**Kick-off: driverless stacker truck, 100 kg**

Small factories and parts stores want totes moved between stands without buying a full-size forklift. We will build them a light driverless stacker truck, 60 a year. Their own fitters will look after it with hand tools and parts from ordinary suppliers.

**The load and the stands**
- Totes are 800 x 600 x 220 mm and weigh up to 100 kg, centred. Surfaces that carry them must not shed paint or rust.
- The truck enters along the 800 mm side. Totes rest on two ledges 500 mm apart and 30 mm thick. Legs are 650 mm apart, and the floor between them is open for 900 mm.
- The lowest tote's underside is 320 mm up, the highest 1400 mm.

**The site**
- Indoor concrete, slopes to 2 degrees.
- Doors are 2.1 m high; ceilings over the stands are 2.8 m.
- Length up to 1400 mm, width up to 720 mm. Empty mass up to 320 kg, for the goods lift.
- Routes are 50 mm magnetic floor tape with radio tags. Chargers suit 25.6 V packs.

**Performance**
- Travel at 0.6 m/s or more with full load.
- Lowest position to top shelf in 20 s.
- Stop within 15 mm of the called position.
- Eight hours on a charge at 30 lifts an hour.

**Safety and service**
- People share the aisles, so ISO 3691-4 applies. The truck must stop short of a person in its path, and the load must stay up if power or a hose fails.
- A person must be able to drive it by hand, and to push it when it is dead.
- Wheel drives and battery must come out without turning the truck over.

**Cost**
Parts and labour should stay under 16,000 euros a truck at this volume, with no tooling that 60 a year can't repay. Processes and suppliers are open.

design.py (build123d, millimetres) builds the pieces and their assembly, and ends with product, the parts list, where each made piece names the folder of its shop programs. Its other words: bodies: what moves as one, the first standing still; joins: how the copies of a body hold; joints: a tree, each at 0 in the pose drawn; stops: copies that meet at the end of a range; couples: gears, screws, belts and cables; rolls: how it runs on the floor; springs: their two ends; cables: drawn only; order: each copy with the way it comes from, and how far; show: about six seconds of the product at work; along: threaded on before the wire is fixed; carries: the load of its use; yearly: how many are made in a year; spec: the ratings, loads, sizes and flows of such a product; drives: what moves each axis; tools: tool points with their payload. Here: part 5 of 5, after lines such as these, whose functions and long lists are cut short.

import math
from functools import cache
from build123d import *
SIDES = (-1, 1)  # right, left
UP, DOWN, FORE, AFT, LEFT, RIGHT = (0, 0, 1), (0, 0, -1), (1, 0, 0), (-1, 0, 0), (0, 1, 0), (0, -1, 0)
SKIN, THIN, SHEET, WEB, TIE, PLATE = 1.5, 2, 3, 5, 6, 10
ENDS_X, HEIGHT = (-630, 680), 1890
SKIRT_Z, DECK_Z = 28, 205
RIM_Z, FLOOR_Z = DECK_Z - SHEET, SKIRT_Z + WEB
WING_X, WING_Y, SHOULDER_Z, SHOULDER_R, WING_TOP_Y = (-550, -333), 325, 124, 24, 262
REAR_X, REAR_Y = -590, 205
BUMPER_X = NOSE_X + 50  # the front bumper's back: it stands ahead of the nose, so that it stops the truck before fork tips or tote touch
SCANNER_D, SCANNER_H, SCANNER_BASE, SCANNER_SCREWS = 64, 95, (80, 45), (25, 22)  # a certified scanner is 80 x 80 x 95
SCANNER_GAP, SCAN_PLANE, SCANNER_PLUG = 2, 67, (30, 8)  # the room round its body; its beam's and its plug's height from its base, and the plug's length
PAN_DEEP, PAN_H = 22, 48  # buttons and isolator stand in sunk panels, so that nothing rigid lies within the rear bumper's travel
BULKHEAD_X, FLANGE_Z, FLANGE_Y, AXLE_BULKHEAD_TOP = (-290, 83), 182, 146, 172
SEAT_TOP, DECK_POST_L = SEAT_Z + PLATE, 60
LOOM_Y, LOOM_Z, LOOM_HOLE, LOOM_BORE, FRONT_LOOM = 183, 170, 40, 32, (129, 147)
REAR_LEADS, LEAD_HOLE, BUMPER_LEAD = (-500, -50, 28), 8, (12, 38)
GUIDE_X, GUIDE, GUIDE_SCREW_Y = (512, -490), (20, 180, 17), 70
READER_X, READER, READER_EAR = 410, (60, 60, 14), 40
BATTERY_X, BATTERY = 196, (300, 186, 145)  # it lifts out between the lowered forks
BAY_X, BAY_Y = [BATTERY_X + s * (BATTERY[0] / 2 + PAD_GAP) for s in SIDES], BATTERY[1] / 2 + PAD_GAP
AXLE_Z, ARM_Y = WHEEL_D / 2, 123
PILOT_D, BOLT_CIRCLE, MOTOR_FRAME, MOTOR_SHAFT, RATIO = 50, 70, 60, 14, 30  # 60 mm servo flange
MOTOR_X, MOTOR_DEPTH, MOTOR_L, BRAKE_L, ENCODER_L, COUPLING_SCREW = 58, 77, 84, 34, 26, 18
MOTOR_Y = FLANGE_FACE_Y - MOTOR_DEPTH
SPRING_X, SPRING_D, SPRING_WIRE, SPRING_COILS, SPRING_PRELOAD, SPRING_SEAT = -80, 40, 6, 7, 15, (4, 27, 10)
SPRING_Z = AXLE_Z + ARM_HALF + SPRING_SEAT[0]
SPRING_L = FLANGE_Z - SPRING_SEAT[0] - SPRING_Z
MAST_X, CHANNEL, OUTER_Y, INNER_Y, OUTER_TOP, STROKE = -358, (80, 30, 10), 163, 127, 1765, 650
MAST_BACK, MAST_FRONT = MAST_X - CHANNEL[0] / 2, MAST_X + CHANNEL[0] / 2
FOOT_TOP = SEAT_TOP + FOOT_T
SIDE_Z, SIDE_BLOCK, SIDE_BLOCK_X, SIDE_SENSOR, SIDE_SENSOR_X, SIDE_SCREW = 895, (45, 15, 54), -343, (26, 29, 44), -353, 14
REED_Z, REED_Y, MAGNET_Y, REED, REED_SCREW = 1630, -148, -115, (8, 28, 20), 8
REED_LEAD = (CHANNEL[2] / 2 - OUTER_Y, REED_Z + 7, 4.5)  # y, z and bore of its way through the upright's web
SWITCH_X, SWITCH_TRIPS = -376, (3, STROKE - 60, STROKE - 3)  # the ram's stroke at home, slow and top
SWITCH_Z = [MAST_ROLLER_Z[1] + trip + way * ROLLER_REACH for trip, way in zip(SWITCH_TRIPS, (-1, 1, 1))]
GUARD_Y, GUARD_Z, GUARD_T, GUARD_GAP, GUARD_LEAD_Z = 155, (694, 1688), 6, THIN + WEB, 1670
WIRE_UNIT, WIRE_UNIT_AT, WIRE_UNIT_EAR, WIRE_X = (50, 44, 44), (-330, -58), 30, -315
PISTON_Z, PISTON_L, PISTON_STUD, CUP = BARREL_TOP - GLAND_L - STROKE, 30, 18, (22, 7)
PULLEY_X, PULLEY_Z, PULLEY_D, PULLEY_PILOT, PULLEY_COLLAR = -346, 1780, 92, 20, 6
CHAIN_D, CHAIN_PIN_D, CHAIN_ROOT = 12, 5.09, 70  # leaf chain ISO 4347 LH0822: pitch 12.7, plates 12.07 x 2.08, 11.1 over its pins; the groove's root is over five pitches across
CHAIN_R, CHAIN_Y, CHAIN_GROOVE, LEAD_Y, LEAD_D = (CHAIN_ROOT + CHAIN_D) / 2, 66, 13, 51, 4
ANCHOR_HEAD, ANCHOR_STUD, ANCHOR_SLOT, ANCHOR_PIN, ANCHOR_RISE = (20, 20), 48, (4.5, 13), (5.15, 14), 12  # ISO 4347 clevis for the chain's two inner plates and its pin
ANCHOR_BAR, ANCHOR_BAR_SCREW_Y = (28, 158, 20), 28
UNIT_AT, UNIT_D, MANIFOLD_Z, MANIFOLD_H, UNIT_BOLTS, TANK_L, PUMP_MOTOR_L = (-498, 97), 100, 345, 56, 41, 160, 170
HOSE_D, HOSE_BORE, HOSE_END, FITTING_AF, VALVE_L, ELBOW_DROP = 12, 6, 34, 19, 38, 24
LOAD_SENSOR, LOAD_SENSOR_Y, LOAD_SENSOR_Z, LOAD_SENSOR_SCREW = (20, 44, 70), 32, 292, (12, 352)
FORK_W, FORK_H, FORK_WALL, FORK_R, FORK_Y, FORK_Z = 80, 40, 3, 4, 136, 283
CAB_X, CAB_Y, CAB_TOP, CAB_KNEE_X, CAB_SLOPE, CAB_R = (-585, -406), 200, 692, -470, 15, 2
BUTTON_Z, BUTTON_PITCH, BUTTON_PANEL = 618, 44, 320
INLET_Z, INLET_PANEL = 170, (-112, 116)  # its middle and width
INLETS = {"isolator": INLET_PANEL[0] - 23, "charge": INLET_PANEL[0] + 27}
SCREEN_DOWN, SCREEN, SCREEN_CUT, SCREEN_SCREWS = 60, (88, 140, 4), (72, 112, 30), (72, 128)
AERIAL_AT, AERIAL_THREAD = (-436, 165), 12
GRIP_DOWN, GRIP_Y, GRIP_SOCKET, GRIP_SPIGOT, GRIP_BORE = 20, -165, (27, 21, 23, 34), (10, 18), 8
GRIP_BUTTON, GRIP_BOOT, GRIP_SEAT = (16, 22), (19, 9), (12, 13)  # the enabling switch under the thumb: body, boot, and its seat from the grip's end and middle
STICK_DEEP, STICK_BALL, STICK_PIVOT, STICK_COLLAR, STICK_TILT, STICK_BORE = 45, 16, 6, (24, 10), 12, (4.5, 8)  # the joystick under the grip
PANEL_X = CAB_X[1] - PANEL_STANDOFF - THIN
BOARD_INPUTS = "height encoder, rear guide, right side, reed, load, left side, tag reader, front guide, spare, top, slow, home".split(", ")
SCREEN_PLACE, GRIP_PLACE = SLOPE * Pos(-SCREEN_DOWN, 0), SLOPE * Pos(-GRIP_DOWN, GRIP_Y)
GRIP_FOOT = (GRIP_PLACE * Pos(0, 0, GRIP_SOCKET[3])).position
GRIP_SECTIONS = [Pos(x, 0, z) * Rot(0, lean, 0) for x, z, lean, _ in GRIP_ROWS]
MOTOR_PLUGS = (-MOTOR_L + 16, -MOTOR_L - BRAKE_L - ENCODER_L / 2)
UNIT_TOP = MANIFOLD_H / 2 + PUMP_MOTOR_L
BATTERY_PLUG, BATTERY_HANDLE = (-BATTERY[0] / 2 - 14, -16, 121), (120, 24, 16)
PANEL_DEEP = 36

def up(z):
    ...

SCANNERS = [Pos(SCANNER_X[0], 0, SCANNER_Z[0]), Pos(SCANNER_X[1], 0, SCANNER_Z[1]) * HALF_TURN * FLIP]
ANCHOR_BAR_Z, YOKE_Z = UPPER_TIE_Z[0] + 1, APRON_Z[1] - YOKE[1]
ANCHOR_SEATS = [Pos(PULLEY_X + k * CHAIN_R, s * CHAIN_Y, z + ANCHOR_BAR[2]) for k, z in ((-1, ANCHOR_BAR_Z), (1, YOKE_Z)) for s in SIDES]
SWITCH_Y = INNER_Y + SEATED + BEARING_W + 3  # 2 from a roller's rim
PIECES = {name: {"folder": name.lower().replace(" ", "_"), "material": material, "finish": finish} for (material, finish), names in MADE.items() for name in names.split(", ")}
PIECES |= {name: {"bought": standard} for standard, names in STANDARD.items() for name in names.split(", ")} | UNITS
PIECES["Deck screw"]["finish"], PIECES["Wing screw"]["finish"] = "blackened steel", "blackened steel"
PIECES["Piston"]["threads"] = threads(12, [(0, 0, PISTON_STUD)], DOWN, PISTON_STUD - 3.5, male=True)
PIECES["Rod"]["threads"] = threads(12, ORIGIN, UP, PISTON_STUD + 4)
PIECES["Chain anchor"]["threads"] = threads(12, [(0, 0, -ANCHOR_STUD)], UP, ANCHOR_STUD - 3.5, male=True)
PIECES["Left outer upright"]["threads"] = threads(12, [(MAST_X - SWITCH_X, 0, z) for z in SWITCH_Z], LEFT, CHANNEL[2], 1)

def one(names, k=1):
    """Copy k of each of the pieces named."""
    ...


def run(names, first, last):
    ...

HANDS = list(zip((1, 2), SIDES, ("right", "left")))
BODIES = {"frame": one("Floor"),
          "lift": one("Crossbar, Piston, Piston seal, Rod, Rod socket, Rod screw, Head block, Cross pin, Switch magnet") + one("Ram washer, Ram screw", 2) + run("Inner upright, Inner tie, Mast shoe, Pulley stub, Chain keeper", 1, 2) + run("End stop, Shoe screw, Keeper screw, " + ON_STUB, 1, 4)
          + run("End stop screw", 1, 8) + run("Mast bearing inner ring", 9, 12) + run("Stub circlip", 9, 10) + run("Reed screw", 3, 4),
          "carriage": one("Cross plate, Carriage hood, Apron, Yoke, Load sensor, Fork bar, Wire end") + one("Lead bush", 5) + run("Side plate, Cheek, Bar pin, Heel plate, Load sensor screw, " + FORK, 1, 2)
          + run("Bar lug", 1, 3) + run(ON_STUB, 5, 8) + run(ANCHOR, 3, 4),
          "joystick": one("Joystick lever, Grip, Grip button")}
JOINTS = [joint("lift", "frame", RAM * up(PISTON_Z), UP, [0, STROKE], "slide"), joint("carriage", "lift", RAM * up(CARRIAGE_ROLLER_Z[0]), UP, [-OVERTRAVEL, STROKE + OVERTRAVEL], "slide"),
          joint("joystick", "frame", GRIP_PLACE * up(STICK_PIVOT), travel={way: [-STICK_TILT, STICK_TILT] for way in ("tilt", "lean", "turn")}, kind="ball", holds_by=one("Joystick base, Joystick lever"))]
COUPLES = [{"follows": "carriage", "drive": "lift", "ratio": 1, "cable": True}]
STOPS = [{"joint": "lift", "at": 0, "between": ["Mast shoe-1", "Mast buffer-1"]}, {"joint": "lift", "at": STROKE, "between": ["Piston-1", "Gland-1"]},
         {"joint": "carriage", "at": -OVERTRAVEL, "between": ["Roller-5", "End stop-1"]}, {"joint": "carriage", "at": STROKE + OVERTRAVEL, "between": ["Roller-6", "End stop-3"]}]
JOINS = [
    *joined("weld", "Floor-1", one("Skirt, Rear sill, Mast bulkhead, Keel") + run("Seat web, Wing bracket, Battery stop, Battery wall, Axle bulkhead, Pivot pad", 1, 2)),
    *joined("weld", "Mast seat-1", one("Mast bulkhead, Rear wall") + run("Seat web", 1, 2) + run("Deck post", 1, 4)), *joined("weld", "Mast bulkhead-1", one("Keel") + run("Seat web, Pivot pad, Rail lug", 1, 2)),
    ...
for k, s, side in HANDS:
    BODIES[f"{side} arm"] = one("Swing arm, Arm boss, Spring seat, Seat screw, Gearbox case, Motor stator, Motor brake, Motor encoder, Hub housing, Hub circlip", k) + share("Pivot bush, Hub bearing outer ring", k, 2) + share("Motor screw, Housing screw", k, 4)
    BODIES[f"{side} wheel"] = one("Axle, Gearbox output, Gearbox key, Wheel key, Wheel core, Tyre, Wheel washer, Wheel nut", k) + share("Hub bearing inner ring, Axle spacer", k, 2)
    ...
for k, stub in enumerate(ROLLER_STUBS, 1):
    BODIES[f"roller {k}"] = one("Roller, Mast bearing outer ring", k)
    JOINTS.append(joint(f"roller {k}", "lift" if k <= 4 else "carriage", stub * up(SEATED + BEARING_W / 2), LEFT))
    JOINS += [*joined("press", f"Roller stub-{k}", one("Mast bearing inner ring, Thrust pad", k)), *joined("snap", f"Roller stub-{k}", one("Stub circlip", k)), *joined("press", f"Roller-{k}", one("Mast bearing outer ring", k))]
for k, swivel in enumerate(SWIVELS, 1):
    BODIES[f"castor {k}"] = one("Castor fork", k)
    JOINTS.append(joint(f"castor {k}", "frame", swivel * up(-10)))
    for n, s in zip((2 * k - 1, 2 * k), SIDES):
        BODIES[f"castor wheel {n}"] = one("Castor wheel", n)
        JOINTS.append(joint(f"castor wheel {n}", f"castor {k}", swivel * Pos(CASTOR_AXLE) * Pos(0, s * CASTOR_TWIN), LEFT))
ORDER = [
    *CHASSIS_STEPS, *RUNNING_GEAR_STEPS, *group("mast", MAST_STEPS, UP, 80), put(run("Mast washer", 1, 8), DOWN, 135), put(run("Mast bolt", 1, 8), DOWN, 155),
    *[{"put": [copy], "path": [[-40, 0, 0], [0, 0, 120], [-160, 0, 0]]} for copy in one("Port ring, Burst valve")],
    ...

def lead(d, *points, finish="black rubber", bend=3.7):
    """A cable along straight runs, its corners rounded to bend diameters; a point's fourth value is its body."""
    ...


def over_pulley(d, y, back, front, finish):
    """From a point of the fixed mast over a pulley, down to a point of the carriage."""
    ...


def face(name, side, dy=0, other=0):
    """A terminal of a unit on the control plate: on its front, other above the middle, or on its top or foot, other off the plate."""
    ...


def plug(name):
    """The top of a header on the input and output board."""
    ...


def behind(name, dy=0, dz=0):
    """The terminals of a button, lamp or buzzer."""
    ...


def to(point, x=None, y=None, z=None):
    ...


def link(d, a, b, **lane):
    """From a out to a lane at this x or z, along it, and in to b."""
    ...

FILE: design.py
def from_button(d, a, b):
    """From behind the button panel forward, and down into the top of a unit on the rail."""
    return lead(d, a, to(a, x=b[0]), to(b, z=b[2] + 30), b)


def to_board(d, name, *way):
    """A sensor's lead that rises in the cabinet's front left corner, and bends inward into its plug; the upper row's leads lie over the lower row's."""
    k, end = BOARD_INPUTS.index(name), plug(name)
    lane, over = 152 + 4 * (k % 4), PLUG_LANES[k // 8]
    way = [*way, to(way[-1], y=lane)] if abs(way[-1][1] - lane) > 8 * d else way
    return lead(d, *way, to(way[-1], z=255), to(end, y=over, z=390), to(end, y=over), end)


def from_board(name, x, end):
    """From a terminal of the board round its rear edge to a unit's front."""
    return lead(4, plug(name), to(plug(name), y=PLUG_LANES[2]), to(plug(name), x=x, y=PLUG_LANES[2]), to(end, x=x), end)


def to_safety(d, k, *way):
    """A scanner's or bumper's own lead, up beside the pump controller into the safety controller's foot."""
    end = face("safety", "foot", 29, 10 + 5.5 * k)
    return lead(d, *way, (end[0], SAFETY_LANE_Y, way[-1][2]), to(end, y=SAFETY_LANE_Y, z=400), to(end, z=428), end, finish="yellow rubber")


def down_mast(d, name, lane, z, *way):
    """From a switch on the mast down an upright's back and in under the cabinet."""
    return to_board(d, name, *way, (*lane, way[-1][2] - 60), (*lane, z), (lane[0] - 34, lane[1], z))


RED, BRANCH = "red rubber", 4.3  # thin-wall vehicle wire of 6 mm2; the 7 mm leads have 16 mm2
PLUG_LANES, SAFETY_LANE_Y = (184, 189, 195), 38
POWER_ROWS, POWER_COLUMNS = (LOOM_Z - 8, LOOM_Z, LOOM_Z + 7), [(-250, 4 - LOOM_Y), (-242, -4 - LOOM_Y)]  # battery, encoders, motors; where each turns in, and its y
PLUG_TOP, BESIDE_KEEL = AXLE_Z + MOTOR_FRAME / 2 + 10, WEB / 2 + 3.6
BATTERY_POLES = [(BATTERY_X + BATTERY_PLUG[0], BATTERY_PLUG[1], FLOOR_Z + BATTERY_PLUG[2] - s * 5) for s in SIDES]
ISOLATOR, CHARGER = ([(REAR_X + PAN_DEEP + PANEL_DEEP, y + s * 4, INLET_Z + s * 4) for s in SIDES] for y in INLETS.values())
PUMP_STUDS = [(UNIT_AT[0] - 12 + s * 14, UNIT_AT[1] - 20, MANIFOLD_Z + UNIT_TOP + 10) for s in SIDES]
VALVE_COIL = (UNIT_AT[0] - 64, UNIT_AT[1] + 20, MANIFOLD_Z + 17)
CHAIN_ENDS = [seat.position.Z + ANCHOR_RISE + ANCHOR_HEAD[1] for seat in ANCHOR_SEATS[::2]]
BEHIND_MAST = MAST_BACK - 2
INSIDE_GRIP = [Pos(GRIP_FOOT) * p for p in (GRIP_SECTIONS[-1] * up(-GRIP_SEAT[0] - GRIP_BUTTON[0] / 2), *GRIP_SECTIONS[-4:1:-1])] + [GRIP_PLACE * up(z) for z in (GRIP_SOCKET[3] + GRIP_SPIGOT[1], STICK_PIVOT)]
SCANNER_PLUGS = [tuple((place * Pos(-SCANNER_BASE[0] / 2 - SCANNER_PLUG[1], 0, -SCANNER_PLUG[0])).position) for place in SCANNERS]


def battery_lead(k, way, aft, finish):
    """From a pole along the keel and the mast bulkhead, and aft through its right grommet."""
    pole, (x, y), z = BATTERY_POLES[k], POWER_COLUMNS[k], POWER_ROWS[0]
    return lead(7, pole, to(pole, x=15), to(pole, x=-25, y=-BESIDE_KEEL), to(pole, x=x, y=-BESIDE_KEEL), (x, y, z), (aft, y, z), *way, finish=finish)


def servo_lead(d, k, port, *way):
    """Down the cabinet, through the right grommet and along the mast bulkhead to a plug of a motor, near the arm's pivot."""
    side, (x, y), z = HANDS[k][2], POWER_COLUMNS[1 - k], POWER_ROWS[2 - port]
    end = (MOTOR_PLUGS[port] - MOTOR_X, SIDES[k] * MOTOR_Y, PLUG_TOP, side + " arm")
    return lead(d, *way, to(way[-1], z=z), (-430 + 18 * k, y, z), (x, y, z), (x, end[1], z), to(end, z=z), end, finish=("orange rubber", "green rubber")[port])

def encoder_lead(k):
    """From the safety controller's speed monitor to a motor's encoder."""
    start = face("safety", "foot", -26 + 7 * k, 66)
    return servo_lead(5, k, 1, start, to(start, z=315), to(start, y=start[1] - 37, z=270))


def enabling_lead():
    """Four cores, two for each channel: from the switch in the grip through the joystick's hollow lever to the safety controller, in one length."""
    end = face("safety", "top", -28, 54)
    fixed = lead(4, *[tuple((GRIP_PLACE * up(-STICK_DEEP - z)).position) for z in (0, 22)], to(end, z=end[2] + 30), end, finish="yellow rubber")
    return fixed | {"through": [["joystick", list(p.position), list(-Plane(p).z_dir)] for p in INSIDE_GRIP] + fixed["through"]}


def from_nose(k, *way):
    """From a sensor at the front over the castor shelf, along the left battery wall and the keel, and aft through the mast bulkhead's left grommet."""
    z, wall, inner = SEAT_TOP + 3 + 4.7 * k, BAY_Y + WEB + 2.6, FRONT_LOOM[0] - 10
    x, keel = BAY_X[0] - 4, WEB / 2 + 2.6
    return [*way, to(way[-1], z=z), (BAY_X[1], wall, z), (BULKHEAD_X[1] + 60, wall, z), (BULKHEAD_X[1] + 20, inner, z), (x, inner, z), (x, keel, z), (-250, keel, z), (-250, LOOM_Y, z + 22)]


# Rails. Battery, 25.6 V, 100 A: its own 80 A terminal fuse, isolator, 50 A main fuse, main contactor; then the two servo drives (12 A, 36 A peak) and
#   the pump controller (22 A at 60 bar). All return through the minus bar. The charging socket feeds the main fuse through its own 20 A fuse.
#   The precharge relay fills the drives' capacitors before the main contactor closes.
# Controls, 24 V, 5 A: from ahead of the main contactor through the 6 A fuse, key switch and converter to vehicle controller, radio, screen, joystick,
#   safety controller and board. Both drives, pump controller, safety controller, joystick and board hang on the vehicle controller's CAN bus.
# Each servo drive feeds its motor and brake by one lead. Each encoder's lead ends at the safety controller's speed monitor, which passes its signals on to the drive.
# The pump controller sets the pump's speed and the lowering valve's current: the forks creep at 10 mm/s beyond the slow switch, near home and near a shelf,
#   so the ram stops within 1 mm of the top switch. If the draw-wire encoder stands still while the valve is open, the forks have landed: the valve shuts before the chains go slack.
# The board feeds and reads guide sensors, tag reader, side sensors, mast switches, draw-wire encoder and load sensor, and switches lamp and buzzer. No stop passes through it.
# The safety controller has a lead of its own to each scanner (supply, both safety outputs, warning output, field-select lines), each encoder, each bumper (watched by its end resistor),
#   each stop button, the key's mode contacts, the grip's enabling switch and the release button (two channels each), the reset button and the charging socket's pilot contact, which bars travel.
# Fields: it picks them by the speed and direction that the encoders give, never by a message on the bus. At 0.67 m/s the protective field is 600 long and the warning field 1500.
#   It shrinks them to the body, for docking or with the key at hand, only while the encoders show 0.15 m/s or less forwards, or 0.07 in reverse; the truck then stops in 29 or 19 mm, within the bumpers' travel.
#   With the key at hand nothing moves unless the enabling switch is held in its middle place. The joystick is tilted to drive and steer, and twisted to lift and lower.
# Turning: the scanners watch all that lies ahead of the nose and behind the wings, but not the flanks. So the wheels' speeds may differ by 80 mm/s at most:
#   the truck turns at 12 degrees a second, the tail's corner moves sideways at under 0.15 m/s and runs on 18 mm, and the tyres slip before it pushes with 250 N.
# Stops: a warning field slows the truck to 0.3 m/s on its motors. A protective field or a stop button starts safe stop 1: the motors brake at 0.8 m/s2 (11 N m a wheel, 350 mm from full speed), or in reverse, which is held to 0.3 m/s, at 0.2 m/s2 (255 mm),
#   the speed monitor watches the ramp, and only at rest does the torque go off and the brake close. The brakes close on a moving truck only at a bumper, an overspeed, a failed ramp or loss of power.
#   Every stop takes the pump controller's enable at once, which shuts the valve. Stop buttons and bumpers then drop the main contactor, whose mirror contact is checked,
#   and need the reset button; a scanner's stop ends by itself 2 s after its field is clear. At each start and every 8 hours each motor pulls against its closed brake, and slip bars travel.
# Rescue: while the release button is held, its two NO contacts in series feed both brakes (0.7 A) from the 6 A fuse, ahead of key, contactor and controllers, and the truck can be pushed;
#   its NC contacts bar the drives meanwhile, and it springs back. With a dead battery, the charger or a 24 V pack at the charging socket feeds it. The valve's knob lowers the load without power.
# Control and sensor leads are sheathed cables with all their cores. The ties that hold them to the keel, the battery wall and each other aren't drawn, nor is the sleeve at the battery wall's edge
CABLES = [
    *[over_pulley(CHAIN_D, s * CHAIN_Y, *CHAIN_ENDS, "blackened steel") for s in SIDES],
    lead(1, (WIRE_X, WIRE_UNIT_AT[1] + 14, FOOT_TOP + WIRE_UNIT[2] + 4), (WIRE_X, WIRE_UNIT_AT[1] + 14, YOKE_Z - 14, "carriage"), finish="steel"),
    # Power
    battery_lead(1, [to(ISOLATOR[0], x=-512), ISOLATOR[0]], -470, RED),
    battery_lead(0, [to(face("minus bar", "foot", -20, 36), z=POWER_ROWS[0]), face("minus bar", "foot", -20, 36)], PANEL_X - 36, "black rubber"),
    link(7, ISOLATOR[1], face("main fuse", "front", -24), x=-504), lead(7, face("main fuse", "top", 25, 25), (-443, -85, 277), (-443, -53, 310), face("main contactor", "foot", -8, 25), finish=RED),
    link(7, face("main contactor", "top", 8, 45), face("pump controller", "top", 13, 45), z=428), lead(7, face("pump controller", "foot", 0, 36), face("minus bar", "top", 15, 36)),
    lead(7, face("pump controller", "front", 9, 30), (-545, 14, 385), (-545, 14, 585), to(PUMP_STUDS[0], z=585), PUMP_STUDS[0]),
    lead(7, face("pump controller", "front", -9, 30), (-545, -4, 385), (-545, -4, 595), to(PUMP_STUDS[1], z=595), PUMP_STUDS[1], finish=RED),
    link(BRANCH, face("main contactor", "top", -10, 44), face("left drive", "top", 0, 44), z=418), link(BRANCH, face("main contactor", "top", -10, 32), face("right drive", "top", 0, 32), z=424),
    link(BRANCH, face("minus bar", "front", -22, 6), face("left drive", "front", 0, -25), x=-526), link(BRANCH, face("minus bar", "front", -14, -6), face("right drive", "front", 0, -25), x=-536),
    link(BRANCH, CHARGER[0], face("charge fuse", "front", 0, 15), x=-514), link(BRANCH, face("charge fuse", "front", 0, -15), face("main fuse", "front", 26), x=-507),
    lead(BRANCH, CHARGER[1], to(CHARGER[1], x=PANEL_X - 20), to(face("minus bar", "foot", -20, 20), z=CHARGER[1][2]), face("minus bar", "foot", -20, 20)),
    lead(4, face("precharge", "foot", 6, 16), to(face("precharge", "foot", 6, 16), z=430), to(face("main contactor", "top", -15, 16), z=402), face("main contactor", "top", -15, 16)),
    *[servo_lead(7, k, 0, face(side + " drive", "foot", -8, 52)) for k, side in enumerate(("right", "left"))], encoder_lead(0), encoder_lead(1),
    # Controls
    link(BRANCH, face("main contactor", "front", 0, -20), face("control fuse", "front", 0, -15), x=-496), link(3, face("control fuse", "front", -4, 15), behind("key", 4, -4), x=-500),
    from_button(3, behind("key", -4, -4), face("converter", "top", 14, 72)), link(3, face("converter", "front", 10, -15), face("minus bar", "front", -6), x=-545),
    lead(4, face("converter", "top", 12, 28), face("controller", "foot", -50, 28)), link(3, face("converter", "top", -10, 40), face("safety", "top", -15, 40), z=538),
    from_board("supply", -574, face("converter", "front", 10, 12)), from_board("bus", -579, face("controller", "front", 68, -13)),
    lead(4, face("controller", "foot", -36, 24), face("left drive", "top", -9, 24)), link(4, face("left drive", "front", 0, 30), face("right drive", "front", 0, 30), x=-520),
    link(4, face("right drive", "front", 0, -8), face("pump controller", "front", -18, 17), x=-525), lead(4, face("controller", "foot", 70, 24), face("safety", "top", 7, 24)),
    link(4, face("radio", "top", -20, 12), face("controller", "top", 65, 12), z=645), lead(3, (*AERIAL_AT, CAB_TOP - 12), (*AERIAL_AT, 655), to(face("radio", "top", 20, 12), z=645), face("radio", "top", 20, 12)),
    lead(4, tuple((SCREEN_PLACE * Pos(20, -20, -SCREEN_CUT[2])).position), (-488, -20, 605), face("controller", "front", 45, 13)),
    *[lead(3, plug(name), to(plug(name), y=PLUG_LANES[2]), to(plug(name), y=PLUG_LANES[2], z=BUTTON_Z), to(behind(name), x=plug(name)[0]), behind(name)) for name in ("lamp", "buzzer")],
    lead(3, face("pump controller", "front", 18, 40), (VALVE_COIL[0], 23, 395), to(VALVE_COIL, z=395), VALVE_COIL),
    lead(4, *[tuple((GRIP_PLACE * Pos(-7.5, 0, -STICK_DEEP - z)).position) for z in (0, 20)], (-500, -165, 590), to(face("controller", "front", -60), x=-500), face("controller", "front", -60)),
    # Brake release: from the control fuse through the button to each drive
    link(3, face("control fuse", "front", 4, 15), behind("release", -5, -5), x=-508),
    *[link(3, behind("release", dy, -7), face(side + " drive", "front", 14, -12), x=-515) for side, dy in (("right", 0), ("left", 5))],
    # Safety controller: to the drives (stop signals, and the encoders' signals), pump controller, contactor and precharge relay; from the buttons, the grip and the pilot contact
    link(5, face("safety", "front", -6, -16), face("left drive", "front", 0, 12), x=-529), link(5, face("safety", "front", -6, -8), face("right drive", "front", 0, 12), x=-535),
    *[link(5, face("safety", "front", -26, dz), face(side + " drive", "front", -9, 21), x=-541) for side, dz in (("right", -6), ("left", -16))],
    link(3, face("safety", "front", 8, -16), face("pump controller", "front", -4, 40), x=-521), link(4, face("safety", "front", 1, -16), face("main contactor", "front", 10, 17), x=-524),
    link(3, face("safety", "front", -28, 4), face("precharge", "front", 0, 2), x=-521), link(3, (CHARGER[0][0], INLETS["charge"] - 5, INLET_Z + 5), face("safety", "front", -16, -18), x=-520),
    *[from_button(4, behind(name, 0, 4), face("safety", "top", dy, off)) for name, dy, off in (("right stop", -28, 61), ("key", -20, 67), ("reset", -12, 72), ("release", -4, 66), ("left stop", 24, 62))], enabling_lead(),
    to_safety(5, 0, *from_nose(3, SCANNER_PLUGS[0], to(SCANNER_PLUGS[0], x=464), (472, 48, 100), (472, 80, 100)), (PANEL_X - 10, LOOM_Y, LOOM_Z + 7)),
    to_safety(4, 1, *from_nose(2, (BUMPER_X + 0.5, *BUMPER_LEAD), (545, *BUMPER_LEAD), (545, 104, 39), (500, 104, 39), (480, 46, 39)), (PANEL_X - 15.5, LOOM_Y, LOOM_Z + 2)),
    to_safety(5, 2, SCANNER_PLUGS[1], to(SCANNER_PLUGS[1], x=-462), (-496, -45, 85), (-496, -45, 212)),
    to_safety(4, 3, (REAR_X - 0.5, REAR_LEADS[1], BUMPER_LEAD[1]), (-507, REAR_LEADS[1], BUMPER_LEAD[1]), (-507, REAR_LEADS[1], 218)),
    # Sensors: tag reader and guide sensors; the mast
    to_board(4, "tag reader", *from_nose(0, (READER_X + READER[0] / 2, 20, SKIRT_Z + 8), (READER_X + 60, 20, SKIRT_Z + 8), (READER_X + 72, 60, 84)), (-420, LOOM_Y, LOOM_Z - 7), (-452, 154, LOOM_Z - 7)),
    to_board(4, "front guide", *from_nose(1, (GUIDE_X[0] - GUIDE[0] / 2, 38, 39), (480, 38, 39)), (-414, LOOM_Y, LOOM_Z - 2), (-444, 156, LOOM_Z - 2)),
    to_board(4, "rear guide", (GUIDE_X[1] - 4, -55, SKIRT_Z + GUIDE[2]), (GUIDE_X[1] - 4, -55, 206), (-424, -55, 206)),
    to_board(4, "height encoder", (WIRE_UNIT_AT[0] - WIRE_UNIT[0] / 2, WIRE_UNIT_AT[1], 186), (-380, WIRE_UNIT_AT[1], 186), (-424, WIRE_UNIT_AT[1], 199)),
    *[down_mast(4, name, (BEHIND_MAST, s * (OUTER_Y - 4)), z, (SIDE_SENSOR_X - SIDE_SENSOR[0] / 2, s * (OUTER_Y + 22), SIDE_Z), (BEHIND_MAST, s * (OUTER_Y + 22), SIDE_Z), (BEHIND_MAST, s * (OUTER_Y - 4), SIDE_Z - 25)) for name, s, z in (("right side", -1, 193), ("left side", 1, 196))],
    down_mast(3, "reed", (BEHIND_MAST, 10 - OUTER_Y), 198, (MAST_FRONT, *REED_LEAD[:2]), (MAST_BACK - 14, *REED_LEAD[:2]), (BEHIND_MAST, REED_LEAD[0], REED_Z - 60)),
    *[down_mast(4, name, lane, low, (SWITCH_X, SWITCH_Y + 38, z), (SWITCH_X, SWITCH_Y + 56, z), (lane[0], SWITCH_Y + 56, z - 25), (*lane, z - 70))
      for name, lane, low, z in zip(("home", "slow", "top"), [(MAST_BACK + x, OUTER_Y + 2) for x in (8, 3.5, -1)], (181, 186, 191), SWITCH_Z)],
    down_mast(LEAD_D, "load", (BEHIND_MAST, OUTER_Y - 10), 189, (PULLEY_X - CHAIN_R, LEAD_Y, ANCHOR_BAR_Z + ANCHOR_BAR[2]), (PULLEY_X - CHAIN_R, LEAD_Y, GUARD_LEAD_Z), (-428, LEAD_Y, GUARD_LEAD_Z), (-428, 160, GUARD_LEAD_Z), (BEHIND_MAST, 160, 1600), (BEHIND_MAST, OUTER_Y - 10, 1560)),
    over_pulley(LEAD_D, LEAD_Y, ANCHOR_BAR_Z + ANCHOR_BAR[2], LOAD_SENSOR_Z + LOAD_SENSOR[2], "black rubber")]

product = {
    "name": "Light stacker AGV, 100 kg",
    "yearly": 60,
    "pieces": PIECES,
    "bodies": BODIES,
    "joins": JOINS,
    "joints": JOINTS,
    "stops": STOPS,
    "couples": COUPLES,
    "springs": [{"copy": f"Wheel spring-{k}", "from": [f"{side} arm", [SPRING_X, s * ARM_Y, SPRING_Z]], "to": ["frame", [SPRING_X, s * ARM_Y, SPRING_Z + SPRING_L]]} for k, s, side in HANDS],
    "rolls": {"along": list(FORE), "wheels": [[f"{side} wheel", f"Tyre-{k}"] for k, _, side in HANDS] + [[f"castor wheel {k}", f"Castor wheel-{k}"] for k in range(1, 9)]},
    "drives": [{"joint": f"{side} wheel", "by": one("Motor stator, Motor rotor", k), "rated": 17, "peak": 45, "speed": 510, "brake": True} for k, _, side in HANDS]
    + [{"joint": "lift", "by": one("Barrel, Piston"), "rated": 4000, "peak": 4600, "speed": 50, "brake": True}],  # its brake is the check valve and the shut lowering valve
    "tools": [{"on": "Fork blade-1", "at": [200, 0, FORK_Z], "payload_kg": 100}],
    "carries": [{"on": run("Fork blade", 1, 2), "newtons": 981}],
    "cables": CABLES,
    "order": ORDER,
    "show": [{"move": {"roll": 500}, "seconds": 1.5}, {"move": {"lift": STROKE}, "seconds": 2.5}, {"move": {"roll": 0}, "seconds": 1}, {"move": {"lift": 0}, "seconds": 2}],
    "spec": {"size": [ENDS_X[1] - ENDS_X[0], 2 * WING_Y, HEIGHT], "grams": 280000, "volts": 25.6, "run_hours": 8,
             "work": [{"drive": "lift", "by": "fluid", "out": "carriage", "travel": STROKE, "newtons": 981, "rated": 4000}],
             "loads": [{"in": "Barrel-1", "bar": 60}],
             "flows": [{"of": "hydraulic oil", "bar": 60, "in": [*UNIT_AT, MANIFOLD_Z], "out": [MAST_X, 0, PISTON_Z - 2 * PISTON_L], "bore": HOSE_BORE}]},
}
